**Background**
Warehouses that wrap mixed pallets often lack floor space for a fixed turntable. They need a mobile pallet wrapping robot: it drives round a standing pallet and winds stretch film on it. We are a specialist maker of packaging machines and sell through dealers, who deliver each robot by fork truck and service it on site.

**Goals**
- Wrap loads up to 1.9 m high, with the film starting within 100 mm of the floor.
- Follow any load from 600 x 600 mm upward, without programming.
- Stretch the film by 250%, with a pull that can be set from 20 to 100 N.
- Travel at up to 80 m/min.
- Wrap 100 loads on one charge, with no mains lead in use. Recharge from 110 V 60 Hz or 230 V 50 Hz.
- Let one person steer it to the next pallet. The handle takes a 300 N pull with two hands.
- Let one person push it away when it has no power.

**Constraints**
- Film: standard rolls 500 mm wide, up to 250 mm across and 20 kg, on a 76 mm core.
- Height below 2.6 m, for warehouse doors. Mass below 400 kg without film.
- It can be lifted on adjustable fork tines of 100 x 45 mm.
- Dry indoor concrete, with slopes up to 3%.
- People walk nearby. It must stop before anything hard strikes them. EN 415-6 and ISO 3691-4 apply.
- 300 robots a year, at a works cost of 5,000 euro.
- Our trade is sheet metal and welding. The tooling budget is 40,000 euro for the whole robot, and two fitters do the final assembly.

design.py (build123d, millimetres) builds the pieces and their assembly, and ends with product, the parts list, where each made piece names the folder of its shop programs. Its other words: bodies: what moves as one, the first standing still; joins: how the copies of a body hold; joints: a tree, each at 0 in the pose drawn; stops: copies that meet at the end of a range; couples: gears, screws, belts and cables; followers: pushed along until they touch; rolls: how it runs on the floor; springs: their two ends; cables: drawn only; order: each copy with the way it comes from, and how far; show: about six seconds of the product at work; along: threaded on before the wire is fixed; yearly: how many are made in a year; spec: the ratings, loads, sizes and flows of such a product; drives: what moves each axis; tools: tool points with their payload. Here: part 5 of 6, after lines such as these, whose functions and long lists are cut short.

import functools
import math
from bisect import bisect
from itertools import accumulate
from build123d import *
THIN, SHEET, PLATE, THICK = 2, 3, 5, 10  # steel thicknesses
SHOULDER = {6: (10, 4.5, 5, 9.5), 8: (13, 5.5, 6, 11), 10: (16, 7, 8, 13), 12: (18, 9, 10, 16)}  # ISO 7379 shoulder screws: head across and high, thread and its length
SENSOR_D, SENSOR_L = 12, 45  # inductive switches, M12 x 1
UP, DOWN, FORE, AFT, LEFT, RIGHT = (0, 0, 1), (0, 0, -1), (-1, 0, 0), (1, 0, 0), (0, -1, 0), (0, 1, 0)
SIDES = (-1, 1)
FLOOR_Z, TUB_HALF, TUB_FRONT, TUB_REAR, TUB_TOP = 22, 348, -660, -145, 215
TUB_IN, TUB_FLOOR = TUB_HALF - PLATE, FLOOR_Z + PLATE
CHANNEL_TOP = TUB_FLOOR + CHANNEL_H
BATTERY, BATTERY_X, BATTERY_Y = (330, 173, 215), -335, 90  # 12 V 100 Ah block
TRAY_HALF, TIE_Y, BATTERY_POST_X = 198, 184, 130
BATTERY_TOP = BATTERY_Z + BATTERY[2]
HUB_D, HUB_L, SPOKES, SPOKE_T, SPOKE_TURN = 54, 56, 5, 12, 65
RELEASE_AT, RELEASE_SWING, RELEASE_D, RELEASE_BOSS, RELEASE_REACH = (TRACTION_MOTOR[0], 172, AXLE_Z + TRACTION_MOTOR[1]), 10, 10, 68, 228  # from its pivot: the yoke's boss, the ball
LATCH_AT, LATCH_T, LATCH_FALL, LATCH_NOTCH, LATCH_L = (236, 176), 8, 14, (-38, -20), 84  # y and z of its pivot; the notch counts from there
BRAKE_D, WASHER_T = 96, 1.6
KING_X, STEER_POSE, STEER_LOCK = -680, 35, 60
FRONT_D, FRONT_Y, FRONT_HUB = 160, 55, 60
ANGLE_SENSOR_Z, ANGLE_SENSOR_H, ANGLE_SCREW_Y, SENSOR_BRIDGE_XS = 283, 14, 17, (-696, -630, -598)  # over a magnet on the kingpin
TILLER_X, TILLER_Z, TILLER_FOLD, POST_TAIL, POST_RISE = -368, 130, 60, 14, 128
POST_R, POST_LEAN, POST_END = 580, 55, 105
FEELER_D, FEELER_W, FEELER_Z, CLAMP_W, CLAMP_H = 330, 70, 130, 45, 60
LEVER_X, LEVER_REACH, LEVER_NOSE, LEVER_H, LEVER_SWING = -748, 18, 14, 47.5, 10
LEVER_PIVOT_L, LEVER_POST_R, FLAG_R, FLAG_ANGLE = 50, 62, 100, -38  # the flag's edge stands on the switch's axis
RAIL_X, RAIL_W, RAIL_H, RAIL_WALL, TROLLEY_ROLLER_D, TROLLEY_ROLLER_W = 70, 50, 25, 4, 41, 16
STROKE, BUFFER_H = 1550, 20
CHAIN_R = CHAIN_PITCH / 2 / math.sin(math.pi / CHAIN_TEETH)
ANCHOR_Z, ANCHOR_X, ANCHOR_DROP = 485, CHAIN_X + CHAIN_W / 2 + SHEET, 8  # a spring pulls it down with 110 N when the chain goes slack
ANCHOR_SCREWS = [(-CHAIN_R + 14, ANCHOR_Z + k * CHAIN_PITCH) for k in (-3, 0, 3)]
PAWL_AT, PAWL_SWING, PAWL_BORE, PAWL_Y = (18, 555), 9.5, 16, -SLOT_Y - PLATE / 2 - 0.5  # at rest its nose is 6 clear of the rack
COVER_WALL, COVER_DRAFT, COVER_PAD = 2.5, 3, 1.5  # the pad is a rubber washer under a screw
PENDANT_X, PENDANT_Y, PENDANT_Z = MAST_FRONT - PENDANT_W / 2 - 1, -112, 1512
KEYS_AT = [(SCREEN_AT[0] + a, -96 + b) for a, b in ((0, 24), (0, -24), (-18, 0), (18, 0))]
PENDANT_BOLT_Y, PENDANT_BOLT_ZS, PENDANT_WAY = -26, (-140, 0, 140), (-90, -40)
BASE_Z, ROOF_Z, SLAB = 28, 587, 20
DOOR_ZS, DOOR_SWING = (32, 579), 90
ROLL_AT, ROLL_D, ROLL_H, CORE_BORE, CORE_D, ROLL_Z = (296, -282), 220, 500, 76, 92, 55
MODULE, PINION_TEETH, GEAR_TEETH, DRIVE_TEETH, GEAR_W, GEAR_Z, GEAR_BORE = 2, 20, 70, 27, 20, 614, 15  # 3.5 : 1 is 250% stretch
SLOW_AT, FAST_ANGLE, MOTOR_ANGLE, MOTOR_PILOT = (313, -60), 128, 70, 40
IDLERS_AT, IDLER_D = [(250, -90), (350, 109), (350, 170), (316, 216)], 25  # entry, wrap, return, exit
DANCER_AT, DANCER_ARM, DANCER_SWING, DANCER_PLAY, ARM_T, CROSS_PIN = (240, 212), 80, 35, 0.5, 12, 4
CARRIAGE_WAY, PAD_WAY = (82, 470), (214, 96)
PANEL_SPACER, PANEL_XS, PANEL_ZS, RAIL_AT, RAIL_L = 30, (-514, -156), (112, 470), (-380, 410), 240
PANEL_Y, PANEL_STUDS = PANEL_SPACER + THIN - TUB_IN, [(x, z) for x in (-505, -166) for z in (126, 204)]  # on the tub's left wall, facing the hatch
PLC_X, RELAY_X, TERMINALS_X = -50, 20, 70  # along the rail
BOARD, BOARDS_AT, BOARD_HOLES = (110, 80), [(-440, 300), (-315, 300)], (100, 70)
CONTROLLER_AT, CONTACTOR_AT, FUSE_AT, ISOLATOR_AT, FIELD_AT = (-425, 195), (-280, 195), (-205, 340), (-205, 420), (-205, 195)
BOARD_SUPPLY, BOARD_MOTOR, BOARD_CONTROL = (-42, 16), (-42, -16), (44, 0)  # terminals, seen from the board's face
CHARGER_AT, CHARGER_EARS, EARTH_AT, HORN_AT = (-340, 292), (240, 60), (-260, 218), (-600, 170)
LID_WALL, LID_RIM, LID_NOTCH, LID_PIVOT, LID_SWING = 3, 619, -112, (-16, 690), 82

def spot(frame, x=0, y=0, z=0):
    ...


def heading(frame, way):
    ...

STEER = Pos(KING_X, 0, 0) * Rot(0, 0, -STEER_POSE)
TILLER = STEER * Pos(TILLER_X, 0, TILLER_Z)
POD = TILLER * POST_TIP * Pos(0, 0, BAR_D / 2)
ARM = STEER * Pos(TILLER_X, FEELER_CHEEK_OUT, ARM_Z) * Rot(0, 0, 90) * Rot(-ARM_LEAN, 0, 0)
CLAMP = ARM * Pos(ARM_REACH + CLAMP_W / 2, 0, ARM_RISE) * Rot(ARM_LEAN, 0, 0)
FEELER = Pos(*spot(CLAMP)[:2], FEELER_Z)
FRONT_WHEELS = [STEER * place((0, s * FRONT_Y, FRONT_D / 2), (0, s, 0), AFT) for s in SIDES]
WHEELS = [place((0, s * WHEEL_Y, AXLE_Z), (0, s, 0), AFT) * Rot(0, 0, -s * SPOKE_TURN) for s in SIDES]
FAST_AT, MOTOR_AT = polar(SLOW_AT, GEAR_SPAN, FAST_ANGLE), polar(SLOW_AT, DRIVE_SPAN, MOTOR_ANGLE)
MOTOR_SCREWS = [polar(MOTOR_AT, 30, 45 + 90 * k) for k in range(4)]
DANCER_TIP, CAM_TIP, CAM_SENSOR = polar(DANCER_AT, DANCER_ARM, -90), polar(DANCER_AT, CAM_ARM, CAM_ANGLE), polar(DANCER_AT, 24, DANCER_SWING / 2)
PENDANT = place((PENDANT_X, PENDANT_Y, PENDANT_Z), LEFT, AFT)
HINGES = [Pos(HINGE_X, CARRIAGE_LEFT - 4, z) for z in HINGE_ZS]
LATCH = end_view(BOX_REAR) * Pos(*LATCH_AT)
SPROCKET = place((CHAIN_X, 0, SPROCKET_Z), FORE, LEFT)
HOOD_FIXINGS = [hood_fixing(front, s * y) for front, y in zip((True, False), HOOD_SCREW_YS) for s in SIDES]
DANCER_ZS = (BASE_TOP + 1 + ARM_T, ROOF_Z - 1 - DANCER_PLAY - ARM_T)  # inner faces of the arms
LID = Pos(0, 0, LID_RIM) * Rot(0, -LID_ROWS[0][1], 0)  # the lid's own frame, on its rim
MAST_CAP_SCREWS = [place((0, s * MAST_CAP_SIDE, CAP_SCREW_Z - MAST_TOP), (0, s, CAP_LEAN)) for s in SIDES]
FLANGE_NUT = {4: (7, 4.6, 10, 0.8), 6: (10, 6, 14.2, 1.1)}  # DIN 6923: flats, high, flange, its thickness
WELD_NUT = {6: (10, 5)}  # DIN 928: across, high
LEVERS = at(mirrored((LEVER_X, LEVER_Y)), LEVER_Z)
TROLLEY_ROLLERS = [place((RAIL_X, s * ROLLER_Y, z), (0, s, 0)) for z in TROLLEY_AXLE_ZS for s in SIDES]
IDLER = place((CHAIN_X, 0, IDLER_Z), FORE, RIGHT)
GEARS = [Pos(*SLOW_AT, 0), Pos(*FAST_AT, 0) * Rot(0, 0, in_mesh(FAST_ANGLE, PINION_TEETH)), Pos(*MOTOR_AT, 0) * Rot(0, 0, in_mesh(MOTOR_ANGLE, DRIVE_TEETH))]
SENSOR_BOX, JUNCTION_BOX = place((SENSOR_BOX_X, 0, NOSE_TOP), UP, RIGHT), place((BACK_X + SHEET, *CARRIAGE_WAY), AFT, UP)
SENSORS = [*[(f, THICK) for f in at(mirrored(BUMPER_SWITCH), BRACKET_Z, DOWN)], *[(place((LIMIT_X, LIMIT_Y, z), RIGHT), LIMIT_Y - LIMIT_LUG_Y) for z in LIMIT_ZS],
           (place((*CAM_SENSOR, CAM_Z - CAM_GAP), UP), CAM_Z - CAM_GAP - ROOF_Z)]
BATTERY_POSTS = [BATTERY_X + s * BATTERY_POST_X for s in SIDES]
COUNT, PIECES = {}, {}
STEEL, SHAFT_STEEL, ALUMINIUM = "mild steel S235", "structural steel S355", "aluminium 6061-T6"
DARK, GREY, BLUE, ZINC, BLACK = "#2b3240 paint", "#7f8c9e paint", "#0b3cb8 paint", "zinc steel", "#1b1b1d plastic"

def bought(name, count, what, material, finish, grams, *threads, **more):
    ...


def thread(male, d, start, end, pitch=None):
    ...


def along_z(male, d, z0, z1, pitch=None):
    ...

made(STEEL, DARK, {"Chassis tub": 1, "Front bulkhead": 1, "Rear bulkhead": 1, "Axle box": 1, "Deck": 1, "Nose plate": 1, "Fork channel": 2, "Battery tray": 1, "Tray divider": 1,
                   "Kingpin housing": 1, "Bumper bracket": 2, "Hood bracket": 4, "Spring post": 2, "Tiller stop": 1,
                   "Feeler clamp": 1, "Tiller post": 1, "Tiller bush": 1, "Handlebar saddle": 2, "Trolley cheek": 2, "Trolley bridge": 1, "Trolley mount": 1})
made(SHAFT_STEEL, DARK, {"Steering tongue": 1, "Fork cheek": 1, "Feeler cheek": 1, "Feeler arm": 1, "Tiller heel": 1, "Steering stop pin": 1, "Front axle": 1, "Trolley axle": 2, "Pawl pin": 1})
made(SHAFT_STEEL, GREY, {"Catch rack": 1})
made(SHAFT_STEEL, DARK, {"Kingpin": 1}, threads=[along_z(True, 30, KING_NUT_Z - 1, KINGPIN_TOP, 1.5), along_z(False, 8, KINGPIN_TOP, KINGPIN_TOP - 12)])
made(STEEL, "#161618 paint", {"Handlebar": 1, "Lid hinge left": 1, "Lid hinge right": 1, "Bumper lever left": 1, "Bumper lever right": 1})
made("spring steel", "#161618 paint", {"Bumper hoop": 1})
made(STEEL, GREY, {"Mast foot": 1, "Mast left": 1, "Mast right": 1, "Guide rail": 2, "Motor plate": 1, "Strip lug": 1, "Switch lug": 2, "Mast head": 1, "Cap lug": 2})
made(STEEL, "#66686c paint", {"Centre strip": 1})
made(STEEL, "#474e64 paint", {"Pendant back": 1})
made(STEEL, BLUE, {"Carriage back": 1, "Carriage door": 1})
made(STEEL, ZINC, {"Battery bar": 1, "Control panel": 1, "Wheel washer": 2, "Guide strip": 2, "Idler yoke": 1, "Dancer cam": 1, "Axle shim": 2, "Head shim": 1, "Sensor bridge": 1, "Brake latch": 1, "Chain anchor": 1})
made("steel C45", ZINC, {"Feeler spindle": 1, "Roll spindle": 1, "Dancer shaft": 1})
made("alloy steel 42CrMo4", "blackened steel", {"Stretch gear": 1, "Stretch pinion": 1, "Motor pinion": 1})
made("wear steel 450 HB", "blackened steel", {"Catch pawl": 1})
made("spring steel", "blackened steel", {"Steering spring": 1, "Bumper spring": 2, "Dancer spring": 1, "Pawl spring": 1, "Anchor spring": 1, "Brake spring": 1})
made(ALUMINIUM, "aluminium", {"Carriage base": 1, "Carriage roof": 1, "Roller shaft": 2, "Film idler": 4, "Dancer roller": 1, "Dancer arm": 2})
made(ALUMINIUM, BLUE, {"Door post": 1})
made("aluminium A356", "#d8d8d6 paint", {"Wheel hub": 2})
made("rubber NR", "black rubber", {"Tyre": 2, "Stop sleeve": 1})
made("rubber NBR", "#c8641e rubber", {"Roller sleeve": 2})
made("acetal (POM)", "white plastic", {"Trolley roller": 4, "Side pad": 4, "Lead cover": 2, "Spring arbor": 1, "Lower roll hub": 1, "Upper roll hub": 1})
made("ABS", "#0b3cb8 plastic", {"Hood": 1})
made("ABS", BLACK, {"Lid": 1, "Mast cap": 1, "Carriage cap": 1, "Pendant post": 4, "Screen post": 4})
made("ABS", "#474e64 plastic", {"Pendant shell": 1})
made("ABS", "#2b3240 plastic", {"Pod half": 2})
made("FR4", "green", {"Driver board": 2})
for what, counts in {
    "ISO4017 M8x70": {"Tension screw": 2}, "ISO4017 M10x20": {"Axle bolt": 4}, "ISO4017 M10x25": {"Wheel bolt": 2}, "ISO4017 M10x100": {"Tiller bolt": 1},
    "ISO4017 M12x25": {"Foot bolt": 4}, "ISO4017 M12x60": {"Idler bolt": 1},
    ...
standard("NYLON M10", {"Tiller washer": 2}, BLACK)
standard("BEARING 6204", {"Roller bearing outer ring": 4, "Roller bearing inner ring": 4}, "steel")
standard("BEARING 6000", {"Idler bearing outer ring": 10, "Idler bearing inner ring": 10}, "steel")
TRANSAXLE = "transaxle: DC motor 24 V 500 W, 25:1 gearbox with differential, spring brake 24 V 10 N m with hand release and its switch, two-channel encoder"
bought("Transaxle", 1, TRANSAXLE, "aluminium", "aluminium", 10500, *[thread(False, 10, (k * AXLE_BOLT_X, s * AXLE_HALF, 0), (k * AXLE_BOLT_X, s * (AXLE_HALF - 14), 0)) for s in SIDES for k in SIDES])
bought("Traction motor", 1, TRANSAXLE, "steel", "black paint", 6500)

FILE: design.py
bought("Traction brake", 1, TRANSAXLE, "steel", ZINC, 1500)
bought("Brake yoke", 1, TRANSAXLE, "steel", ZINC, 110, thread(False, 8, (RELEASE_BOSS, 0, 0), (RELEASE_BOSS - 10, 0, 0)))
bought("Brake lever", 1, "lever handle 10 x 160, M8, with ball knob 30", "steel", "red plastic", 115, along_z(True, 8, 0, -9))
bought("Half shaft", 2, TRANSAXLE, "steel", "steel", 1450, along_z(False, 10, HUB_L / 2 - 1, HUB_L / 2 - 23))
LIFT_MOTOR = "worm gear motor 24 V 200 W, 80:1, self-locking, 26 rpm, 30 N m, with encoder and a socket for hand winding"
bought("Lift motor", 1, LIFT_MOTOR, "aluminium", "grey paint", 6200)
bought("Lift motor shaft", 1, LIFT_MOTOR, "steel", "steel", 280)
STRETCH_MOTOR = "planetary gear motor 76 mm, 24 V 250 W, 8:1, 320 rpm, 7 N m"
bought("Stretch motor", 1, STRETCH_MOTOR, "steel", "black paint", 4300, *[thread(False, 5, (x - MOTOR_AT[0], y - MOTOR_AT[1], 0), (x - MOTOR_AT[0], y - MOTOR_AT[1], -12)) for x, y in MOTOR_SCREWS])
bought("Stretch motor shaft", 1, STRETCH_MOTOR, "steel", "steel", 160, along_z(False, 5, GEAR_Z + GEAR_W - 0.5, GEAR_Z + GEAR_W - 10.5))
bought("Lift chain", 1, "roller chain 08B-1, simplex, 298 pitches with its two connecting links", "steel", "grey steel", 2600)
bought("Attachment link", 2, "connecting link 08B-1 with straight M1 attachment plates on both sides, ISO 606", "steel", "steel", 11)
bought("Lift sprocket", 1, "sprocket 08B-1, 15 teeth, bore 20, keyway 6", "steel C45", "steel", 341, thread(False, 6, (0, 22.5, 16), (0, 10, 16)))
for name, grams in (("Idler sprocket", 150), ("Idler bearing", 70)):
    bought(name, 1, "idler sprocket 08B-1, 15 teeth, with ball bearing, bore 12", "steel", "steel", grams)
for name, grams in (("Kingpin bearing cup", 76), ("Kingpin bearing cone", 154)):
    bought(name, 2, "taper roller bearing 30206, 30 x 62 x 17.25", "bearing steel 100Cr6", "ground steel", grams)
for name, material, finish, grams in (("Front wheel", "cast iron", "grey paint", 1999), ("Front tread", "polyurethane", "#8a2b1c plastic", 283), ("Front wheel bearings", "steel", "steel", 246)):
    bought(name, 2, "polyurethane wheel 160 x 50, bore 20, ball-bearing, cast iron, 650 kg", material, finish, grams)
for name, material, finish, grams in (("Feeler wheel", "PA6", "grey plastic", 650), ("Feeler tyre", "polyurethane", "black rubber", 1700), ("Feeler bearings", "steel", "steel", 260)):
    bought(name, 1, "foam-filled wheel 330 x 70, bore 20, ball-bearing", material, finish, grams)
for name in ("Hinge fixed leaf", "Hinge door leaf"):
    bought(name, 2, "stainless hinge 60 x 40, four holes", "stainless steel 304", "polished steel", 25)
bought("Kingpin nut", 1, "self-locking bearing nut KM6, M30 x 1.5", "steel", "steel", 43, along_z(False, 30, 0, 7, 1.5))
bought("Kingpin seal", 1, "shaft seal 40 x 62 x 7", "rubber NBR", "black rubber", 16)
bought("Dust cap", 1, "push-on rubber cap 80 mm", "rubber NBR", "black rubber", 24)
bought("Handlebar plug", 2, "ribbed tube plug, round, 28 x 2", "TPE", "black rubber", 4)
bought("Handlebar grip", 2, "foam grip tube 28 x 34, 330 long", "foam", "black rubber", 20)
bought("Feeler knob", 1, "star knob 50 mm, M10 x 20", "PA6", BLACK, 45, along_z(True, 10, 0, -20))
bought("Wheel key", 2, "parallel key DIN6885 A 8 x 7 x 40, steel C45", "steel C45", "steel", 17)
bought("Sprocket key", 1, "parallel key DIN6885 A 6 x 6 x 20, steel C45", "steel C45", "steel", 5)
bought("Gear key", 3, "parallel key DIN6885 A 5 x 5 x 16, steel C45", "steel C45", "steel", 3)
for name, count in (("Axle washer", 3), ("Pawl washer", 1), ("Side shim", 4)):
    bought(name, count, "large washer ISO 7093 M8, 8.4 x 24 x 2", "steel", ZINC, 6)
bought("End washer", 4, "mudguard washer M5, 5.3 x 20 x 1.5", "steel", ZINC, 3)
for name, count, size, grams in (("Hood washer", 8, "6.4 x 18 x 2", 0.5), ("Carriage cap washer", 4, "5.2 x 11 x 1.5", 0.15), ("Mast cap washer", 2, "4.2 x 9 x 1.5", 0.1)):
    bought(name, count, f"self-adhesive rubber washer {size}", "rubber EPDM", "black rubber", grams)
bought("Lift buffer", 4, "rubber buffer 25 x 20 between two steel plates, one stud M6 x 18", "rubber NR", "black rubber", 22, along_z(True, 6, 0, -18))
bought("Lid buffer", 1, "self-adhesive edge buffer for 3 mm sheet", "rubber EPDM", "black rubber", 2)
bought("Dancer bush", 2, "flanged plain bush 12 x 14 x 12", "acetal (POM)", "grey plastic", 1)
bought("Lever bush", 4, "flanged plain bush 12 x 14 x 4", "acetal (POM)", "grey plastic", 0.45)
bought("Roller wave washer", 2, "wave spring washer for bearing 6204, 46.6 x 39.2 x 0.6, 90 N", "spring steel", "bright steel", 2.35, flexible=True)  # 3.9 high when free
bought("Idler wave washer", 5, "wave spring washer for bearing 6000, 25.6 x 21.4 x 0.3, 40 N", "spring steel", "bright steel", 0.37, flexible=True)  # 3.2 high when free
for name, count, length in (("Dancer arm pin", 2, 24), ("Dancer cam pin", 1, 30)):
    bought(name, count, f"slotted spring pin ISO 8752 4 x {length}, heavy duty, 11.24 kN", "spring steel", "blackened steel", round(0.06 * length, 1))
bought("Brake collar", 1, "set collar DIN 705 A, 20 x 32 x 14", "steel", ZINC, 52, thread(False, 6, (16, 0, 7), (10, 0, 7)))
bought("Brake lining", 1, "friction lining washer 44 x 68 x 2", "phenolic laminate", BLACK, 6)
bought("Core grip ring", 1, "sponge rubber ring 64 x 80 x 12", "foam", "black rubber", 6)
bought("Panel spacer", 4, "hexagon standoff M6 x 30, female-female, 10 across flats, steel", "steel", ZINC, 14, along_z(False, 6, 2, PANEL_SPACER))
bought("Pod rivet nut", 2, "blind rivet nut M4, flat head, sheet 0.5-3, steel", "zinc steel", ZINC, 1.38, along_z(False, 4, -5.5, -10))
for name, count, d, length in (("Lid pivot", 2, 8, 10), ("Latch pivot", 1, 8, 10), ("Attachment screw", 2, 8, 10), ("Anchor spring screw", 1, 8, 25), ("Catch finger", 1, 8, 60), ("Pawl spring screw", 1, 6, 12), ("Pawl anchor screw", 1, 6, 25),
                               ("Lever post", 2, 6, 25), ("Bumper anchor screw", 2, 6, 16), ("Lever pivot", 2, 12, LEVER_PIVOT_L), ("Cam spring screw", 1, 10, 25), ("Dancer anchor screw", 1, 10, 40)):
    across, high, size, reach = SHOULDER[d]
    bought(name, count, f"shoulder screw {d} x {length}, M{size}", "steel", ZINC if name == "Lid pivot" else "blackened steel",
           round(0.006 * (across ** 2 * high + d ** 2 * length + size ** 2 * reach), 1), along_z(True, size, -length, -length - reach))
bought("Lid friction washer", 2, "friction lining washer 8.2 x 18 x 2", "phenolic laminate", BLACK, 0.7)
bought("Lid disc spring", 2, "stack of six disc springs 16 x 8.2 x 0.9, 970 N at 6 high", "spring steel", "blackened steel", 6.3)
for name, count, d, finish, grams in (("Chassis weld nut", 6, 6, DARK, 2.8), ("Pivot weld nut", 2, 6, GREY, 2.8), ("Pendant weld nut", 3, 6, GREY, 2.8)):
    bought(name, count, f"square weld nut M{d}, DIN 928", "steel", finish, grams, along_z(False, d, 0, WELD_NUT[d][1]))
for name, count in (("Chassis stud", 9), ("Clip stud", 2)):
    bought(name, count, "weld stud M6 x 16, ISO 13918 PT, steel 4.8, copper plated", STEEL, "copper plated steel", 2.99, along_z(True, 6, 2, 16))

for name, count, d, grams in (("Charger nut", 4, 6, 3.3), ("Earth nut", 1, 6, 3.3), ("Buffer nut", 2, 6, 3.3), ("Clip nut", 2, 6, 3.3), ("Lid nut", 4, 4, 1.3), ("Lead cover nut", 2, 4, 1.3)):
    bought(name, count, f"serrated flange nut M{d}, class 8, zinc plated", "steel", ZINC, grams, along_z(False, d, 0, FLANGE_NUT[d][1]))
for name, count, d, pitch, flats, high in (("Sensor nut", 5, 12, 1, 15, 2.5), ("Panel nut", 2, 22, 1, 26, 2.5), ("Button nut", 3, 19, 1, 22, 2.5), ("Key nut", 6, 10, 0.75, 13, 2)):
    bought(name, count, f"hex lock nut M{d}x{pitch}, {flats} across flats, {high} high", "brass", "nickel", round(0.0085 * high * (0.866 * flats ** 2 - 0.785 * d ** 2), 1), along_z(False, d, 0, high, pitch))
for name, count, what in (("Bumper switch", 2, "inductive safety switch M12, 4 mm"), ("Lift switch", 2, "inductive proximity switch M12, 4 mm"), ("Dancer sensor", 1, "inductive analogue sensor M12, 0 to 10 V")):
    bought(name, count, f"{what}, 24 V", "brass", "nickel", 25, along_z(True, 12, 0, 6 - SENSOR_L, 1))
ANGLE_SENSOR = "touchless Hall angle sensor 24 V, two channels of 0 to 10 V, with magnet screw M8"
bought("Steering sensor", 1, ANGLE_SENSOR, "PA6", BLACK, 35, *[thread(False, 4, (0, s * ANGLE_SCREW_Y, ANGLE_SENSOR_H), (0, s * ANGLE_SCREW_Y, ANGLE_SENSOR_H - 8)) for s in SIDES])
bought("Sensor magnet", 1, ANGLE_SENSOR, "stainless steel 304", "stainless steel", 8, along_z(True, 8, 0, -10))
bought("Battery", 2, "sealed lead battery 12 V 100 Ah, 330 x 173 x 215", "lead", "#2a2a2c plastic", 31000,
       *[thread(False, 8, (s * BATTERY_POST_X, 0, BATTERY[2] + 10), (s * BATTERY_POST_X, 0, BATTERY[2] - 4)) for s in SIDES])
bought("Charger fuse", 1, "battery post fuse 20 A 32 V in a covered holder, M8", "PA6", "red plastic", 30, along_z(True, 8, 0, -12))
bought("Earth terminal", 1, "ring lug 8.4 x 14 with toothed washer, for 2.5 mm2", "copper", "tin", 1.7)
bought("Charger", 1, "battery charger 110 to 230 V, 24 V 15 A, with C14 inlet and drive interlock", "aluminium", "aluminium", 2800)
bought("Traction controller", 1, "DC motor controller 24 V 70 A with ramps, current limit and brake output", "aluminium", BLACK, 600)
bought("Contactor", 1, "DC contactor 80 A, coil 24 V", "PA6", "grey plastic", 420)
bought("Main fuse", 1, "fuse 60 A 32 V in a covered holder", "PA6", BLACK, 70)
bought("Isolator", 1, "battery isolator switch 100 A, surface mounted", "PA6", "red plastic", 190)
bought("Mounting rail", 1, "top-hat rail EN 60715 35 x 7.5, 240 long", "steel", ZINC, 80)
bought("PLC", 1, "PLC 24 V 6 W, 16 inputs, 12 outputs, 4 analogue, for 35 mm rail", "ABS", "light grey plastic", 350)
bought("Safety relay", 1, "configurable safety relay 24 V 3 W with speed monitor, six two-channel and two analogue inputs, four outputs, for 35 mm rail", "PA6", "yellow plastic", 230)
bought("Terminal strip", 1, "fused distribution terminals 80 A, two 15 A fuses and one 3 A, for 35 mm rail", "PA6", "grey plastic", 160)
bought("Field terminals", 1, "pluggable terminal block, 32 poles, keyed, 20 A", "PA6", "green plastic", 90)
bought("Sensor box", 1, "M12 distribution box, 4 keyed ports, 24 V, with plugs", "PA6", "yellow plastic", 140)
bought("Carriage junction box", 1, "junction box 100 x 40 with keyed 14-pole plug, 20 A", "PA6", "grey plastic", 110)
for name, count, size, grams in (("Low switch grommet", 1, "14 x 10, 10", 1.6), ("High switch grommet", 1, "14 x 10, 5", 1.1), ("Mast grommet", 1, "20 x 15, 3", 2), ("Photocell grommet", 1, "12 x 8, 3", 1),
                                 ("Nose grommet", 3, "14 x 10, 10", 1.6), ("Foot grommet", 2, "36 x 32, 10", 4.5), ("Head grommet", 1, "24 x 19, 5", 2.6)):
    bought(name, count, f"open cable grommet {size} mm sheet", "rubber EPDM", "black rubber", grams, flexible=True)
bought("Edge trim", 1, "edge trim for 5 mm sheet, 300 long", "rubber EPDM", "black rubber", 6, flexible=True)
bought("Cable holder", 4, "self-adhesive cable holder 38 x 38", "PA6", "white plastic", 3.5)
bought("Loom holder", 2, "self-adhesive cable holder 19 x 19", "PA6", "white plastic", 1.5)
bought("Energy chain bracket", 2, "end bracket with strain relief, for an energy chain 12.5 x 23 of 40 bend radius, 1100 long", "PA6", BLACK, 10)
bought("Cable bush", 1, "flanged cable sleeve 8 x 5 x 28", "rubber EPDM", "black rubber", 1.2)
bought("Horn", 1, "horn 24 V 3 W, M8 stud", "ABS", BLACK, 130, along_z(True, 8, 0, -10))
bought("Warning lamp", 1, "flashing LED beacon 24 V 2 W, 72 mm", "PC", "#9c1c20 plastic", 70, along_z(True, 22, 0, -15, 1))
bought("Touch screen", 1, "touch screen 7 inch, 24 V 6 W", "ABS", BLACK, 480)
bought("Screen glass", 1, "touch screen 7 inch, 24 V 6 W", "glass", "#aeb6e0 plastic", 70)
STOP = "emergency stop button 22 mm, 40 mm head, twist release, 2 NC, round body"
bought("Stop button", 1, STOP, "PA6", BLACK, 42, along_z(True, 22, 0, -15, 1))
bought("Stop button head", 1, STOP, "PA6", "red plastic", 14)
bought("Stop ring", 1, "yellow ring 60 mm for a 22 mm stop button", "ABS", "yellow plastic", 3)
bought("Speed knob", 2, "panel potentiometer 10 k with knob 24 mm", "ABS", "#3a3d44 plastic", 22, along_z(True, 10, 0, -10, 0.75))
bought("Jog key", 4, "miniature push button 10 mm, momentary, 24 V", "brass", "light grey plastic", 5, along_z(True, 10, 0, -10, 0.75))
bought("Key bezel", 2, "bezel ring 22 mm for a 10 mm push button", "ABS", BLACK, 0.5)
bought("Push button", 3, "flat push button 19 mm, momentary, 24 V", "stainless steel 304", "stainless steel", 18, along_z(True, 19, 0, -15, 1))
bought("Tiller key", 2, "snap-in push key 20 x 26, momentary, 24 V", "PA6", "light grey plastic", 9)
bought("Door catch", 1, "coded safety door switch, two channels, with holding magnet 30 N, 24 V", "PA6", BLACK, 60)
bought("Door actuator", 1, "coded actuator with holding magnet, for the safety door switch", "PA6", BLACK, 20)
bought("Photocell", 1, "diffuse photocell 24 V, 1.5 m", "ABS", BLACK, 40)
bought("Safety pad", 1, "self-adhesive safety bumper of skinned foam, 16 thick with 11 of overtravel, cut to shape, four-wire, 24 V", "foam", "black rubber", 380)
bought("Film roll", 1, "stretch film 500 mm, 23 micron, on a 76 mm core", "LDPE", "#ece9df plastic", 14400, prop=True)
bought("Film core", 1, "stretch film 500 mm, 23 micron, on a 76 mm core", "card", "#d9cfbb paint", 750, prop=True)


def copies(*names):
    """A name without a number stands for all its copies."""
    return [c for n in names for c in ([f"{n}-{k + 1}" for k in range(COUNT[n])] if n in COUNT else [n])]


def numbers(name, *ks):
    return [f"{name}-{k}" for k in ks]


def join(how, host, *names):
    return [[c, copies(host)[0], how] for c in copies(*names)]


def pairs(how, a, b):
    return [[p, q, how] for p, q in zip(copies(*a), copies(*b))]


def put(way, travel, *names, **more):
    return {"put": copies(*names), "from": list(way), "travel": travel, **more}


def each(ways, travel, *names):
    """Pieces in turn, each copy from its own side."""
    return [put(way, travel, c) for n in names for c, way in zip(copies(n), ways * 9)]


def first(*names):
    return {"put": copies(*names)}


def group(name, steps, way=None, travel=0, **more):
    return [{"group": name, "steps": steps}, {"put": ["@" + name], **({"from": list(way), "travel": travel} if way else {}), **more}]


def bearing(kind, k):
    return f"{kind} bearing outer ring-{k}", f"{kind} bearing inner ring-{k}"


def hinge(name, on, point, axis=UP, **more):
    return {"name": name, "type": "hinge", "on": on, "moves": name, "at": list(point), "axis": list(axis), **more}


BOTH = [LEFT, RIGHT]
FORK_SIDES = [heading(STEER, way) for way in BOTH]
POD_FACES, POD_UP = [heading(POD, way) for way in (AFT, FORE)], heading(POD, UP)
HOOD_WAYS = [heading(f, UP) for f in HOOD_FIXINGS]
FILM_IDLERS = ["entry idler", "wrap idler", "return idler", "exit idler"]

BODIES = {
    "frame": [],
    **{f"{side} wheel": [f"{n}-{k}" for n in ("Half shaft", "Wheel key", "Wheel hub", "Tyre", "Wheel washer", "Wheel bolt")] for k, side in ((1, "left"), (2, "right"))},
    "brake release": copies("Brake yoke", "Brake lever"),
    "brake latch": copies("Brake latch"),
    "steering": copies("Steering tongue", "Kingpin", "Fork cheek", "Feeler cheek", "Front axle", "Steering stop pin", "Stop sleeve", "Spring post-2", "Spring arbor", "Sensor magnet", "Tiller stop", "Feeler arm", "Feeler clamp",
                       "Kingpin bearing cone", "Kingpin nut", "Front wheel bearings", "Axle washer", "Axle screw", "Feeler spindle", "Feeler bearings", "Feeler knob", "Tiller bolt", "Tiller washer", "Tiller nut"),
    **{f"front {side} wheel": [f"Front wheel-{k}", f"Front tread-{k}"] for k, side in ((1, "left"), (2, "right"))},
    "feeler": copies("Feeler wheel", "Feeler tyre"),
    "tiller": copies("Tiller post", "Tiller heel", "Tiller bush", "Handlebar saddle", "Handlebar", "Handlebar grip", "Handlebar plug", "Cable bush", "Pod half", "Pod rivet nut", "Pod screw", "Tiller key"),
    **{f"{side} bumper lever": [f"Bumper lever {side}-1", f"Lever post-{k}", f"Lever post washer-{k}", *numbers("Lever nut", 2 * k - 1, 2 * k, k + 4), *numbers("Lever bush", 2 * k - 1, 2 * k), *numbers("Hoop screw", 2 * k - 1, 2 * k)]
       for k, side in ((1, "left"), (2, "right"))},
    "lift": copies("Trolley cheek", "Trolley bridge", "Trolley mount", "Trolley axle", "Side shim", "Side pad", "Pawl pin", "Pawl washer", "Pawl screw", "Pawl anchor screw", "Pawl spring",
                   "Anchor spring screw", "Anchor spring", "Clip stud-2", "Energy chain bracket-2", "Clip nut-2", "Lead cover", "Lead cover screw", "Lead cover nut", "Mount pin",
                   "Carriage junction box", *numbers("Box screw", 3, 4), "Photocell grommet", "Carriage nut", "Brake lining", "Brake washer", "Brake spring", "Brake collar", "Collar set screw",
                   "Carriage back", "Carriage base", "Carriage roof", "Door post", "Mount screw", "Slab screw", "Post screw", "Roller bearing outer ring", *numbers("Idler bearing outer ring", *range(1, 9)),
                   "Roller wave washer", *numbers("Idler wave washer", 1, 2, 3, 4),
                   "Stretch motor", "Stretch motor screw", "Dancer bush", "Dancer stop", "Dancer anchor screw", "Dancer spring", "Dancer sensor", "Sensor nut-5", "Hinge fixed leaf",
                   *numbers("Hinge screw", 1, 2, 3, 4), "Door catch", "Catch screw", "Photocell", "Photocell screw", "Safety pad", "Carriage cap", "Carriage cap washer", "Carriage cap screw",
                   "Roll spindle", "Spindle screw", "Upper roll hub", "End washer-4", "End screw-4"),
    "lift sprocket": copies("Lift motor shaft", "Sprocket key", "Lift sprocket", "Sprocket set screw"),
    "top idler": copies("Idler sprocket"),
    **{f"trolley roller {k}": [f"Trolley roller-{k}"] for k in (1, 2, 3, 4)},
    "chain anchor": copies("Chain anchor", "Attachment link", "Link screw", "Link nut", "Attachment screw", "Attachment washer", "Catch finger"),
    "fall catch": copies("Catch pawl", "Pawl shoe", "Pawl spring screw"),
    **{name: [*[f"{n}-{k}" for n in ("Roller shaft", "Roller sleeve", "Gear key", "End washer", "End screw")],
              *numbers("Roller bearing inner ring", k, k + 2), gear] for k, name, gear in ((1, "slow roller", "Stretch gear-1"), (2, "fast roller", "Stretch pinion-1"))},
    "stretch drive": copies("Stretch motor shaft", "Gear key-3", "Motor pinion", "End washer-3", "End screw-3"),
    **{name: [f"Film idler-{k}", *numbers("Idler bearing inner ring", k, k + 4)] for k, name in enumerate(FILM_IDLERS, 1)},
    "dancer": copies("Dancer shaft", "Dancer arm", "Dancer cam", "Dancer arm pin", "Dancer cam pin", "Cam spring screw", *numbers("Idler bearing outer ring", 9, 10), "Idler wave washer-5"),
    "dancer roller": copies("Dancer roller", *numbers("Idler bearing inner ring", 9, 10)),
    "film roll": copies("Lower roll hub", "Core grip ring", "Film core", "Film roll"),
    "door": copies("Carriage door", "Door nut", "Door actuator", "Actuator stud", "Actuator nut", "Hinge door leaf", *numbers("Hinge screw", 5, 6, 7, 8)),
    "lid": copies("Lid", "Lid hinge left", "Lid hinge right", "Lid screw", "Lid nut", "Lid buffer"),
}

JOINS = [  # seams are MIG welded, nuts projection welded, studs welded by capacitor discharge
    *join("weld", "Chassis tub", "Front bulkhead", "Rear bulkhead", "Fork channel", "Nose plate", "Bumper bracket"), *join("weld", "Rear bulkhead", "Axle box"), *join("weld", "Axle box", "Deck"),
    *join("weld", "Battery tray", "Fork channel", "Tray divider"), *join("weld", "Front bulkhead", "Nose plate"),
    *join("weld", "Nose plate", "Kingpin housing", "Spring post-1", *numbers("Hood bracket", 1, 2)), *join("weld", "Deck", *numbers("Hood bracket", 3, 4)),
    *join("weld", "Steering tongue", "Kingpin", "Fork cheek", "Feeler cheek", "Steering stop pin", "Spring post-2"), *join("weld", "Front axle", "Fork cheek", "Feeler cheek"),
    *join("weld", "Tiller stop", "Fork cheek", "Feeler cheek"), *join("weld", "Feeler arm", "Feeler cheek", "Feeler clamp"), *join("weld", "Tiller post", "Tiller heel", "Tiller bush", "Handlebar saddle"),
    *join("weld", "Handlebar", "Handlebar saddle"), *join("weld", "Mast foot", "Mast left", "Mast right", "Motor plate", "Strip lug", "Switch lug-1"),
    *join("weld", "Mast left", "Mast right", "Guide rail-1", "Catch rack", "Motor plate"), *join("weld", "Mast right", "Guide rail-2", "Motor plate"), *join("weld", "Mast head", "Cap lug", "Switch lug-2"),
    *[j for cheek in copies("Trolley cheek") for j in join("weld", cheek, "Trolley bridge", "Trolley mount", "Trolley axle", "Pawl pin")],
    *pairs("weld", ["Chassis weld nut", "Pivot weld nut"], ["Battery tray", "Battery tray", "Hood bracket", "Mast left", "Mast right"]), *join("weld", "Mast left", "Pendant weld nut"),
    *pairs("weld", ["Chassis stud", "Clip stud"], [*8 * ["Chassis tub"], "Fork channel-2", "Mast right", "Trolley cheek-2"]),
    *join("press", "Control panel", "Device nut", "Board standoff"), *pairs("press", ["Cap lug nut"], ["Cap lug"]), *pairs("press", ["Guide strip nut"], 3 * ["Centre strip"] + 3 * ["Mast right"]),
    *join("press", "Carriage back", "Carriage nut"), *join("press", "Carriage door", "Door nut", "Actuator stud"), *join("glue", "Mast left", "Cable holder"), *join("glue", "Mast right", "Loom holder"),
    *pairs("glue", ["Tyre", "Stop sleeve", *numbers("Hood washer", 1, 2, 3, 4)], ["Wheel hub", "Steering stop pin", "Hood bracket"]), *pairs("overmould", ["Roller sleeve"], ["Roller shaft"]),
    *[j for k, lever in enumerate(("Bumper lever left", "Bumper lever right"), 1) for j in join("press", lever, *numbers("Lever bush", 2 * k - 1, 2 * k), *numbers("Lever nut", 2 * k - 1, 2 * k, k + 4))],
    *join("glue", "Pendant shell", "Pendant post", "Screen post"), *join("glue", "Carriage base", "Safety pad", "Brake lining"),
    *join("press", "Kingpin housing", "Kingpin bearing cup", "Kingpin seal", "Dust cap"), *join("press", "Kingpin", "Kingpin bearing cone", "Spring arbor"), *join("press", "Handlebar", "Handlebar plug", "Cable bush"),
    *join("press", "Catch pawl", "Pawl shoe"), *join("press", "Trolley mount", "Mount pin"), *join("crimp", "Tiller post", "Pod rivet nut"),
    *join("press", "Carriage base", "Dancer bush-1"), *join("press", "Carriage roof", "Dancer bush-2", "Dancer stop"),
    *pairs("press", ["Dancer arm pin", "Dancer cam pin"], ["Dancer arm", "Dancer cam"]), *pairs("press", ["Roller bearing inner ring"], 2 * ["Roller shaft"]),
    *pairs("press", ["Idler bearing inner ring"], ["Film idler", "Film idler", "Dancer roller", "Dancer roller"]),
    *join("snap", "Mounting rail", "PLC", "Safety relay", "Terminal strip"), *join("glue", "Lid", "Lid buffer"), *join("glue", "Handlebar", "Handlebar grip"), *join("rests", "Lower roll hub", "Film core"),
    *join("rests", "Battery tray", "Battery"),  # the bar and its two tie rods also clamp them down
]

CHAIN_TURN = math.degrees(1 / CHAIN_R)  # degrees of the sprocket for each mm of lift
JOINTS = [
    *[hinge(f"{side} wheel", "frame", spot(f), LEFT) for side, f in zip(("left", "right"), WHEELS)],
    hinge("brake release", "frame", RELEASE_AT, range=[0, RELEASE_SWING], holds_by="hand"),  # the brake's springs push it back once the latch is lifted
    hinge("brake latch", "frame", spot(LATCH, z=WASHER_T + LATCH_T / 2), AFT, range=[0, LATCH_FALL]),
    hinge("steering", "frame", (KING_X, 0, TUB_TOP), range=[STEER_POSE - STEER_LOCK, STEER_POSE + STEER_LOCK], holds_by="load"),  # the spring presses the feeler on the load; with none there it runs on to the stop
    *[hinge(f"front {side} wheel", "steering", spot(f, z=FRONT_HUB / 2), FORK_SIDES[0]) for side, f in zip(("left", "right"), FRONT_WHEELS)],
    hinge("feeler", "steering", spot(FEELER, z=FEELER_W / 2)),
    hinge("tiller", "steering", spot(TILLER), FORK_SIDES[0], range=[0, TILLER_FOLD], holds_by="hand"),  # it lies past centre at both stops; two washers slow its fall
    *[hinge(f"{side} bumper lever", "frame", spot(f), way, range=[0, LEVER_SWING]) for side, f, way in zip(("left", "right"), LEVERS, (UP, DOWN))],
    {"name": "lift", "type": "slide", "on": "frame", "moves": "lift", "at": [RAIL_X, 0, ANCHOR_Z], "axis": list(UP), "range": [0, STROKE]},
    hinge("lift sprocket", "frame", spot(SPROCKET), FORE), hinge("top idler", "frame", spot(IDLER), FORE),
    *[hinge(f"trolley roller {k}", "lift", spot(f, z=TROLLEY_ROLLER_W / 2), RIGHT) for k, f in enumerate(TROLLEY_ROLLERS, 1)],
    hinge("fall catch", "lift", (PAWL_AT[0], PAWL_Y - THICK / 2, PAWL_AT[1]), RIGHT, range=[0, PAWL_SWING]),
    {"name": "chain anchor", "type": "slide", "on": "lift", "moves": "chain anchor", "at": [ANCHOR_X, *ANCHOR_SCREWS[1]], "axis": list(DOWN), "range": [0, ANCHOR_DROP], "holds_by": "load"},
    *[hinge(name, "lift", (*p, ROOF_Z)) for name, p in zip(("stretch drive", "slow roller", "fast roller", *FILM_IDLERS), (MOTOR_AT, SLOW_AT, FAST_AT, *IDLERS_AT))],
    hinge("dancer", "lift", (*DANCER_AT, ROOF_Z), range=[0, DANCER_SWING]), hinge("dancer roller", "dancer", (*DANCER_TIP, DANCER_ZS[1])),
    hinge("film roll", "lift", (*ROLL_AT, ROLL_Z)),
    hinge("door", "lift", spot(HINGES[1]), DOWN, range=[0, DOOR_SWING], holds_by=["Door catch-1", "Door actuator-1"]),
    hinge("lid", "frame", (LID_PIVOT[0], 0, LID_PIVOT[1]), RIGHT, range=[0, LID_SWING], after={"tiller": TILLER_FOLD}, holds_by=["Lid friction washer-1", "Lid hinge left-1"]),
]

CHASSIS = [first("Chassis tub"), put(UP, 250, "Front bulkhead"), put(UP, 250, "Fork channel"), put(UP, 250, "Rear bulkhead"), put(RIGHT, 20, *numbers("Chassis stud", 1, 2, 3, 4)), put(UP, 20, *numbers("Chassis stud", *range(5, 10))),
           *group("tray", [first("Battery tray"), put(UP, 10, *numbers("Chassis weld nut", 1, 2)), put(UP, 20, "Tray divider")], UP, 150), put(FORE, 100, "Bumper bracket"),
           put(AFT, 30, "Axle box"), put(UP, 30, "Deck"), *group("nose", [first("Nose plate"), put(UP, 70, "Kingpin housing"), put(UP, 30, "Spring post-1")], UP, 80),
           *[s for k, f in enumerate(HOOD_FIXINGS, 1) for s in group(f"bracket {k}", [first(f"Hood bracket-{k}"), put(heading(f, DOWN), 10, f"Chassis weld nut-{k + 2}")], UP, 20)],
           put(UP, 20, "Nose grommet"), put(FORE, 15, "Edge trim")]
TRACTION = [*group("drive axle", [first("Transaxle", "Traction motor", "Traction brake", "Brake yoke", "Half shaft")], DOWN, 260), put(DOWN, 140, "Axle shim"),
            put(LEFT, 30, *numbers("Axle bolt", 1, 2)), put(RIGHT, 30, *numbers("Axle bolt", 3, 4)), *each([heading(f, AFT) for f in WHEELS], 10, "Wheel key"),
            *[s for k, way in enumerate(BOTH, 1) for s in group(f"rear wheel {k}", [first(f"Wheel hub-{k}"), put(way, 70, f"Tyre-{k}")], way, 80)], *each(BOTH, 30, "Wheel washer", "Wheel bolt"),
            put(AFT, 140, "Brake lever"), put(AFT, 10, "Latch washer"), put(RIGHT, 120, "Brake latch"), put(AFT, 25, "Latch pivot")]
FORK = [first("Steering tongue"), put(UP, 30, "Kingpin"), put(FORK_SIDES[0], 30, "Fork cheek"), put(FORK_SIDES[1], 30, "Feeler cheek"), put(FORK_SIDES[0], 170, "Front axle"), put(UP, 30, "Steering stop pin", "Spring post-2"),
        put(UP, 50, "Tiller stop"), put(FORK_SIDES[1], 20, "Feeler arm"), put(heading(ARM, AFT), 20, "Feeler clamp"), put(UP, 40, "Stop sleeve"),
        put(UP, 150, "Spring arbor"), put(UP, 150, "Steering spring"), put(UP, 110, "Kingpin seal"), put(UP, 110, "Kingpin bearing cone-1"),
        *[put(way, 70, f"Front wheel-{k}", f"Front tread-{k}", f"Front wheel bearings-{k}") for k, way in enumerate(FORK_SIDES, 1)],
        *[put(way, 20, f"{n}-{k}") for n in ("Axle washer", "Axle screw") for k, way in enumerate(FORK_SIDES, 1)]]
STEERING = [put(DOWN, 40, "Kingpin bearing cup-1"), put(UP, 30, "Kingpin bearing cup-2"), *group("fork", FORK, DOWN, 170), put(UP, 40, "Kingpin bearing cone-2"), put(UP, 20, "Kingpin nut", "Sensor magnet"), put(UP, 30, "Dust cap"),
            *group("angle sensor", [first("Sensor bridge"), put(DOWN, 10, "Steering sensor"), put(UP, 12, "Steering sensor screw")], UP, 20), put(UP, 12, "Sensor bridge screw"),
            *group("feeler wheel", [first("Feeler spindle"), put(DOWN, 80, "Feeler wheel", "Feeler tyre", "Feeler bearings"), put(DOWN, 10, "Axle washer-3"), put(DOWN, 20, "Axle screw-3")], DOWN, 170),
            put(heading(CLAMP, AFT), 25, "Feeler knob"), put(UP, 20, "Horn", "Sensor box"), put(UP, 10, *numbers("Box screw", 1, 2))]
UNDER_NOSE = [[[0, 0, 45], [-60, 0, 0], [0, 200 * s, 0]] for s in SIDES]  # onto the bumper brackets from the side
BUMPER = [put(DOWN, 50, "Bumper switch"), *[{"put": [f"Sensor nut-{k}"], "path": path} for k, path in enumerate(UNDER_NOSE, 1)], put(UP, 120, "Bumper anchor screw"),
          *[s for k, (side, inward) in enumerate((("left", RIGHT), ("right", LEFT)), 1) for s in group(f"{side} lever", [
              first(f"Bumper lever {side}"), put(inward, 6, *numbers("Lever nut", 2 * k - 1, 2 * k)), put(DOWN, 6, f"Lever nut-{k + 4}", f"Lever bush-{2 * k - 1}"),
              put(UP, 6, f"Lever bush-{2 * k}", f"Lever post washer-{k}")], DOWN, 40)],
          put(DOWN, 70, "Lever pivot"), *[{"put": [f"Lever post-{k}"], "path": path} for k, path in enumerate(UNDER_NOSE, 1)],
          *each(BOTH, 25, "Bumper spring"), put(FORE, 80, "Bumper hoop"), *each([LEFT, LEFT, RIGHT, RIGHT], 15, "Hoop screw")]
TROLLEY = [first("Trolley cheek-1"), put(LEFT, 180, "Trolley axle", "Pawl pin"), put(RIGHT, 70, "Trolley cheek-2"), put(FORE, 20, "Trolley bridge"), put(AFT, 20, "Trolley mount"), put(RIGHT, 20, "Clip stud-2"),
           put(AFT, 20, "Mount pin", "Anchor spring screw"), *group("pawl", [first("Catch pawl"), put(LEFT, 65, "Pawl shoe"), put(LEFT, 20, "Pawl spring screw")], LEFT, 70), put(LEFT, 10, "Pawl washer"),
           put(LEFT, 30, "Pawl screw", "Pawl anchor screw"), put(UP, 20, "Pawl spring"), put(RIGHT, 20, "Energy chain bracket-2"), put(RIGHT, 20, "Clip nut-2"),
           *group("anchor", [first("Chain anchor"), put(LEFT, 20, "Attachment link"), put(AFT, 25, "Link screw"), put(FORE, 10, "Link nut")], FORE, 30),
           put(AFT, 200, "Attachment washer"), put(AFT, 20, "Attachment screw"), put(AFT, 80, "Catch finger"), put(RIGHT, 25, "Anchor spring"),
           *each(BOTH, 25, "Trolley roller", "Side shim", "Side pad")]
TENSIONER = [first("Idler yoke"), *[{"put": [f"Tension screw-{k}"], "path": [[0, 0, -72], [0, 30 * s, 0]]} for k, s in enumerate(SIDES, 1)], put(UP, 70, *numbers("Tension nut", 1, 2)),
             put(LEFT, 60, "Idler sprocket", "Idler bearing"), put(FORE, 65, "Idler bolt"), put(AFT, 25, "Idler nut")]
HEAD = [first("Mast head"), *[s for k, f in enumerate(MAST_CAP_SCREWS, 1) for s in group(f"lug {k}", [first(f"Cap lug-{k}"), put(heading(f, DOWN), 6, f"Cap lug nut-{k}")], UP, 20)],
        put(DOWN, 10, "Switch lug-2"), put(UP, 15, "Head grommet", "High switch grommet"), put(DOWN, 25, *numbers("Lift buffer", 3, 4)), put(UP, 20, "Buffer nut"), put(LEFT, 20, "Lift switch-2"), put(LEFT, 35, "Sensor nut-4"),
        *group("tensioner", TENSIONER, DOWN, 30), put(UP, 25, *numbers("Tension nut", 3, 4)), put(UP, 20, *numbers("Tension nut", 5, 6))]
MAST = [first("Mast foot"), put(UP, 20, "Strip lug", "Switch lug-1"),
        *group("left half", [first("Mast left"), put(RIGHT, 10, "Pivot weld nut-1"), put(AFT, 10, "Pendant weld nut"), put(RIGHT, 40, "Guide rail-1"), put(AFT, 30, "Catch rack")], UP, 60),
        *group("right half", [first("Mast right"), put(FORE, 6, *numbers("Guide strip nut", 4, 5, 6)), put(LEFT, 10, "Pivot weld nut-2"), put(AFT, 20, "Clip stud-1"), put(LEFT, 40, "Guide rail-2")], RIGHT, 60),
        put(FORE, 30, "Motor plate"), put(FORE, 10, "Mast grommet"), put(DOWN, 20, "Foot grommet", "Low switch grommet"), *[{"put": copies(name), "path": [[0, y, 0], [170, 0, 0]]} for name, y in (("Cable holder", 80), ("Loom holder", -80))],
        *[{"put": [name], "path": [[30, 0, 0], [0, -70, 0], [170, 0, 0]]} for name in ("Energy chain bracket-1", "Clip nut-1")],
        *[{"put": [f"Lift buffer-{k}"], "path": [[0, 0, 65], [0, -15 * s, 0], [80, 0, 0]]} for k, s in enumerate(SIDES, 1)],
        *[{"put": [name], "path": [[0, -35, 0], [0, 0, 30], [150, 0, 0]]} for name in ("Lift switch-1", "Sensor nut-3")],
        *group("lift drive", [first("Lift motor", "Lift motor shaft"), put(LEFT, 10, "Sprocket key"), put(AFT, 40, "Lift sprocket"), put(UP, 15, "Sprocket set screw")], FORE, 80), put(FORE, 25, "Lift motor screw"),
        *group("trolley", TROLLEY, UP, 2000), *group("head", HEAD, UP, 170), put(UP, 55, "Head shim"), put(FORE, 15, *numbers("Head screw", 1, 2, 3, 4)), put(AFT, 15, *numbers("Head screw", 5, 6, 7, 8)),
        {"put": copies("Lift chain"), "in_place": "wound"},
        *group("strip", [first("Centre strip"), put(FORE, 6, *numbers("Guide strip nut", 1, 2, 3))], path=[[30, 0, 0], [0, 0, 350]]),
        put(AFT, 15, "Strip screw"), {"put": copies("Guide strip"), "path": [[10, 0, 0], [0, 0, 300]]}, put(AFT, 12, "Guide strip screw"),
        {"put": copies("Lead cover"), "path": [[32, 0, 0], [0, 0, 200]]}, put(RIGHT, 90, "Lead cover screw"), put(LEFT, 12, "Lead cover nut"),
        *group("top cap", [first("Mast cap"), put(UP, 30, "Warning lamp"), put(DOWN, 25, "Panel nut-1")], UP, 50), *each([heading(f, UP) for f in MAST_CAP_SCREWS], 12, "Mast cap washer", "Mast cap screw")]
PANEL_STEPS = [first("Control panel"), put(LEFT, 15, "Device nut", "Board standoff"), put(RIGHT, 20, "Traction controller", "Contactor", "Main fuse", "Isolator", "Field terminals", "Mounting rail"),
               put(RIGHT, 10, "Device screw"), put(RIGHT, 10, "Driver board"), put(RIGHT, 10, "Board screw"), put(RIGHT, 20, "Terminal strip", "Safety relay", "PLC")]
ROOF = [first("Carriage roof"), put(DOWN, 20, "Dancer bush-2"), put(UP, 20, "Dancer stop", "Dancer anchor screw"),
        put(DOWN, 60, "Stretch motor", "Stretch motor shaft"), put(UP, 35, "Stretch motor screw"), put(DOWN, 10, "Door catch"), put(DOWN, 40, "Catch screw"), put(DOWN, 30, "Dancer sensor"), put(DOWN, 30, "Sensor nut-5")]
DANCER = [first("Dancer arm-1"), put(UP, 30, "Dancer shaft"), *group("dancer idler", [first("Dancer roller"), put(DOWN, 15, *bearing("Idler", 9)), put(UP, 15, *bearing("Idler", 10))], UP, 15),
          put(UP, 10, "Idler wave washer-5"), put(UP, 60, "Dancer arm-2"), put(FORE, 30, "Dancer arm pin")]
CARRIAGE_BACK = [first("Carriage back"), *each([AFT, AFT, FORE, FORE], 6, "Carriage nut"), put(AFT, 20, "Carriage junction box"), put(AFT, 10, *numbers("Box screw", 3, 4)), put(FORE, 10, "Photocell grommet")]

CARRIAGE = [first("Carriage base"), put(UP, 20, "Dancer bush-1", "Door post", "Brake lining", "Roll spindle"),
            put(DOWN, 40, *numbers("Post screw", 1, 2), "Spindle screw"), put(DOWN, 10, "Safety pad"),
            *[s for k in (1, 2) for s in group(f"stretch roller {k}", [first(f"Roller shaft-{k}"), put(UP, 600, f"Roller sleeve-{k}"), put(DOWN, 20, *bearing("Roller", k)), put(UP, 60, *bearing("Roller", k + 2))], UP, 20)],
            *[s for k in (1, 2, 3, 4) for s in group(f"idler {k}", [first(f"Film idler-{k}"), put(DOWN, 12, *bearing("Idler", k)), put(UP, 12, *bearing("Idler", k + 4))], UP, 15)],
            put(UP, 60, "Roller wave washer", *numbers("Idler wave washer", 1, 2, 3, 4)), *group("dancer frame", DANCER, UP, 20), *group("roof", ROOF, UP, 330), put(UP, 35, *numbers("Post screw", 3, 4)), *group("back", CARRIAGE_BACK, FORE, 60), put(FORE, 20, "Slab screw"),
            *each([heading(g, AFT) for g in GEARS], 8, "Gear key"), put(UP, 30, "Stretch gear"), put(UP, 30, "Stretch pinion", "Motor pinion"),
            *group("roll hub", [first("Lower roll hub"), put(UP, 45, "Core grip ring")], UP, 310), *each([UP], 260, "Brake washer", "Brake spring", "Brake collar"), put(AFT, 12, "Collar set screw"), put(UP, 60, "Upper roll hub"),
            put(UP, 10, "End washer"), put(UP, 15, "End screw"), put(UP, 20, "Dancer cam"), put(RIGHT, 35, "Dancer cam pin"), put(UP, 15, "Cam spring screw"), put(AFT, 25, "Dancer spring"),
            put(FORE, 10, "Photocell"), put(FORE, 25, "Photocell screw")]
PENDANT_STEPS = [first("Pendant shell"), put(RIGHT, 70, "Pendant post", "Screen post"), put(RIGHT, 70, "Touch screen-1", "Screen glass-1"), put(RIGHT, 15, "Screen screw"),
                 put(LEFT, 10, "Stop ring", "Key bezel"), put(LEFT, 40, "Speed knob", "Jog key", "Push button"), put(LEFT, 55, "Stop button", "Stop button head"),
                 put(RIGHT, 60, "Panel nut-2", "Key nut", "Button nut"), put(RIGHT, 20, "Pendant back"), put(RIGHT, 15, "Pendant screw")]
TILLER_STEPS = [first("Tiller post"), put(DOWN, 70, "Tiller heel"), put(FORK_SIDES[0], 55, "Tiller bush"), *each(FORK_SIDES, 10, "Handlebar saddle"), put(POD_UP, 30, "Handlebar"),
                put(POD_UP, 35, "Cable bush"), {"put": copies("Handlebar grip"), "along": "Handlebar-1"}, *each([heading(POD, way) for way in (RIGHT, LEFT)], 20, "Handlebar plug"),
                *each(POD_FACES, 12, "Pod rivet nut"), put(POD_FACES[0], 40, "Pod half-1"), put(POD_FACES[1], 25, "Tiller key"), put(POD_FACES[1], 40, "Pod half-2"), *each(POD_FACES, 20, "Pod screw")]
ORDER = [
    *CHASSIS, *TRACTION, *STEERING, *BUMPER, *group("mast", MAST, UP, 60), put(UP, 25, "Foot bolt"),
    put(RIGHT, 20, "Panel spacer"), *group("electrics", PANEL_STEPS, path=[[0, 10, 0], [0, 0, 150]]), {"put": copies("Panel screw"), "path": [[0, 70, 0], [0, 0, 400]]},
    put(UP, 200, "Charger", "Earth terminal"), put(UP, 16, "Charger nut", "Earth nut"), put(UP, 250, "Battery", "Battery tie rod"), put(UP, 30, "Battery bar", "Charger fuse"), put(UP, 20, "Battery nut"),
    *each(HOOD_WAYS, 10, "Hood washer")[:4], {"put": copies("Hood"), "path": [[0, 0, 560], [-260, 0, 0]]}, *each(HOOD_WAYS, 10, "Hood washer")[4:], *each(HOOD_WAYS, 15, "Hood screw"), *each(BOTH, 10, "Lid friction washer"),
    *group("top lid", [first("Lid"), put(UP, 20, "Lid hinge left", "Lid hinge right"), put(UP, 15, "Lid screw"), put(DOWN, 10, "Lid nut"), put(heading(LID, DOWN), 12, "Lid buffer")], UP, 120),
    *each(BOTH, 25, "Lid disc spring", "Lid pivot"),
    *group("carriage", CARRIAGE, AFT, 60), put(AFT, 20, "Mount screw"),
    *group("guard", [first("Carriage door"), put(RIGHT, 6, "Door nut"), put(AFT, 15, "Actuator stud"), put(FORE, 15, "Door actuator"), put(FORE, 10, "Actuator nut"),
                     put(LEFT, 10, "Hinge door leaf", "Hinge fixed leaf"), put(LEFT, 10, *numbers("Hinge screw", 5, 6, 7, 8))], AFT, 60), put(LEFT, 10, *numbers("Hinge screw", 1, 2, 3, 4)),
    put(UP, 80, "Carriage cap"), *each([LEFT, LEFT, RIGHT, RIGHT], 15, "Carriage cap washer", "Carriage cap screw"),
    *group("pendant", PENDANT_STEPS, FORE, 40), put(FORE, 12, "Pendant bolt"),
    *group("tiller arm", TILLER_STEPS, path=[heading(STEER, (-60, 0, 0)), [0, 0, 160]]), put(heading(STEER, FORE), 40, "Tiller washer"), put(FORK_SIDES[0], 105, "Tiller bolt"), put(FORK_SIDES[1], 20, "Tiller nut"), put(UP, 320, "Film core", "Film roll"),
]


def cable(d, *way, finish="black rubber"):
    """Straight runs between the corners, bent at 3.2 diameters; a name says which body carries what follows."""
    body, corners = "frame", []
    for item in way:
        if isinstance(item, str):
            body = item
        else:
            corners.append((body, Vector(*item)))
    ways = [(b - a).normalized() for (_, a), (_, b) in zip(corners, corners[1:])]
    through = [(*corners[0], ways[0])]
    for (body, p), a, b in zip(corners[1:], ways, ways[1:]):
        reach = 3.2 * d * math.tan(math.radians(a.get_angle(b)) / 2)
        through += [(body, p - a * reach, a), (body, p + b * reach, b)]
    through.append((*corners[-1], ways[-1]))
    return {"d": d, "finish": finish, "through": [[body, [round(v, 2) for v in p], [round(v, 4) for v in w]] for body, p, w in through]}


def terminal(device, x, z, out):
    """A point of a device on the control panel."""
    return device[0] + x, PANEL_Y + out, device[1] + z


def plc(x, row):
    return terminal(RAIL_AT, PLC_X + x, row * 37, 44)


def relay(x, row):
    return terminal(RAIL_AT, RELAY_X + x, row * 41.5, 72)


def strip(x, row):
    return terminal(RAIL_AT, TERMINALS_X + x, row * 20, 28)


def clear_of(point, out):
    return point[0], PANEL_Y + out, point[2]


def patch(d, a, b, out, *via, **more):
    """From one terminal of the panel to another, so far in front of it."""
    return cable(d, a, clear_of(a, out), *[(x, PANEL_Y + y, z) for x, z, y in via], clear_of(b, out), b, **more)


def field(y, z, x, *way):
    """From the field terminals out to the lane y, through the rear bulkhead to x in the axle box, and on from there."""
    start = terminal(FIELD_AT, 15 if y < -235 else 3, z - FIELD_AT[1], 36)
    return start, (start[0], y, z), (x, y, z), *way


def port(k, s, z):
    """Down from this height into a port of the sensor box."""
    x, y, top = spot(SENSOR_BOX, k * 30, s * 10, 36)
    return (x, y, z), (x, y, top)


def tail(k, beyond=0):
    return spot(SENSORS[k][0], z=-SENSOR_L - beyond)


def pendant_lead(x, z, deep):
    """From a key or knob to the touch screen's inputs; the leads of the lower rows pass over the others."""
    row = KEYS_AT[0][1] - z
    lane, end = -40 - row / 5, row / 2 - 38
    return cable(2.5, *[spot(PENDANT, *p) for p in ((x, z, -deep), (x, z, lane), (x, end, lane), (x, end, -COVER_WALL - 28))])


RED, GREY_LEAD, YELLOW = {"finish": "red rubber"}, {"finish": "grey rubber"}, {"finish": "yellow rubber"}
POST_X, POST_Z = BATTERY_POSTS, BATTERY_TOP + 6
M1, M2, B_MINUS, B_PLUS = [terminal(CONTROLLER_AT, x, 26, 50) for x in (-42, -14, 14, 42)]
LIFT_BOARD, STRETCH_BOARD = [{k: terminal(at, -x, z, out) for k, (x, z), out in (("supply", BOARD_SUPPLY, 11.6), ("motor", BOARD_MOTOR, 11.6), ("control", BOARD_CONTROL, 20))} for at in BOARDS_AT]
FUSE_IN, FUSE_OUT = [terminal(FUSE_AT, s * 15, 0, 28) for s in SIDES]
PENDANT_IN_Z, CHARGER_Z, CARRIAGE_LEAD_X = PENDANT_Z + PENDANT_WAY[1], TUB_FLOOR + 70, PAD_WAY[0]
CHARGER_FRONT, CHARGER_REAR = [CHARGER_AT[0] + s * (CHARGER_EARS[0] / 2 - 12) for s in SIDES]
POST_BOW = [spot(TILLER * Pos(POST_R, 0, POST_RISE) * Rot(0, POST_LEAN * k / 8, 0), -POST_R - 2) for k in (7, 5, 3, 1)]

# Rails:  24 V, two 12 V 100 Ah batteries in series > 60 A fuse > isolator; 16 mm2. The 15 A charger feeds the battery posts through a 20 A fuse; its mains earth goes to a stud of its own.
#         Logic 24 V 3 A: isolator > fused terminal strip > safety relay, PLC, and through the PLC the screen and sensors.
#         Drive 24 V 80 A: contactor > traction controller, and terminal strip (15 A fuse each) > the two driver boards, which limit their current to 15 A.
# Traction motor, 26 A, limited to 50 A: controller M1, M2; two 10 mm2 leads. Its brake (1 A), release switch and encoder: 6 mm cable > field terminals > controller's socket and safety relay.
# Lift motor, 10 A, 15 A peak: driver board 1; 2 x 2.5 mm2. Its encoder: PLC counter input; 5 mm cable. Up and down have a line each, and with both open the bridge is off.
# Stretch motor, 12 A, 15 A peak: driver board 2 > field terminals > loom in the mast > energy chain > junction box; two 2.5 mm2 leads.
# Lift limits and beacon: PLC by the field terminals. Keys and knobs: touch screen > pendant cable > PLC.
# Steering sensor, tiller keys, charger interlock and horn: PLC by the sensor box and its trunk cable; both channels of the steering sensor go on to the safety relay.
#   From steering angle and distance the PLC sums the robot's heading, which counts the laps. It stops at a lock, and reverses at 10 m/min at most.
# Safety relay: stop button, door switch, safety pad, the brake's release switch (all by the field terminals) and the two bumper switches (by their own leads) drop the contactor,
#   which takes the power from all three motors. A second output cuts the stretch driver's enable line and the brake's coil directly, and the brake closes.
#   A third raises both of the lift's lines: the bridge shorts the motor, which stops the carriage within 7. The lift's enable line is cut 0.3 s later, and the worm holds.
#   While the pendant's reset key is held, the relay closes the contactor again but keeps the forward line and the lift's down line open: the robot can back off at any height of the carriage, or raise it.
#   The relay also trips above the speed from which the robot stops (the way to trip, 50 ms, 3 m/s2) before the tiller's foot reaches what touched the bumper; the PLC stays under it:
#     steering, degrees     0    10    20    30    35    40
#     free way            276   247   193   121    83    52
#     way to trip          15    20    32    34    32    27
#     speed, m/min         66    61    50    35    25    15
#   Beyond 40 degrees it creeps on at 15 m/min. The full 80 m/min is released by a password, for a fenced bay.
CABLES = [
    # batteries, fuse, isolator, contactor and charger
    cable(8, (POST_X[0], 10 - BATTERY_Y, POST_Z), (POST_X[0], BATTERY_Y - 10, POST_Z)),
    cable(8, (POST_X[1], -10 - BATTERY_Y, POST_Z), (POST_X[1], -150, POST_Z), clear_of(FUSE_IN, 100), FUSE_IN, **RED),
    patch(8, FUSE_OUT, terminal(ISOLATOR_AT, 20, -20, 40), 72, **RED),
    patch(8, terminal(ISOLATOR_AT, -22, -20, 40), terminal(CONTACTOR_AT, 15, 18, 64), 93, **RED),
    patch(8, terminal(CONTACTOR_AT, -15, 18, 64), B_PLUS, 92, **RED),
    cable(8, (POST_X[1], BATTERY_Y - 10, POST_Z), (POST_X[1], 40, POST_Z), clear_of(strip(6, 1), 190), strip(6, 1)),
    patch(8, strip(-16, -1), B_MINUS, 78),
    cable(6, terminal(CONTACTOR_AT, -15, 23, 59), clear_of(strip(14, -1), 59), strip(14, -1), **RED),
    cable(6, terminal(ISOLATOR_AT, -30, 0, 20), terminal(RAIL_AT, 100, 10, 20), **RED),
    cable(6, (CHARGER_REAR, 284, CHARGER_Z), (POST_X[1], 284, CHARGER_Z), (POST_X[1], 284, POST_Z), (POST_X[1], BATTERY_Y + 10, POST_Z)),
    cable(6, (CHARGER_REAR, 300, CHARGER_Z), (-180, 300, CHARGER_Z), (-180, 300, 326), (-180, -20, 326), (POST_X[1], -50, 326), (POST_X[1], 11 - BATTERY_Y, 326), **RED),
    cable(4, (EARTH_AT[0] - 30, CHARGER_AT[1] - 42, 120), (EARTH_AT[0] - 30, EARTH_AT[1], 120), (EARTH_AT[0] - 30, EARTH_AT[1], CHANNEL_TOP + 2), (EARTH_AT[0] - 7, EARTH_AT[1], CHANNEL_TOP + 2), finish="#9bc53d rubber"),
    # on the panel
    patch(4, strip(-22, 1), relay(12, 1), 96, **GREY_LEAD), patch(4, relay(-12, 1), plc(28, 1), 96, **GREY_LEAD),
    cable(4, relay(4, -1), clear_of(relay(4, -1), 106), terminal(CONTACTOR_AT, 0, -15, 112), terminal(CONTACTOR_AT, 0, -15, 52), **YELLOW),
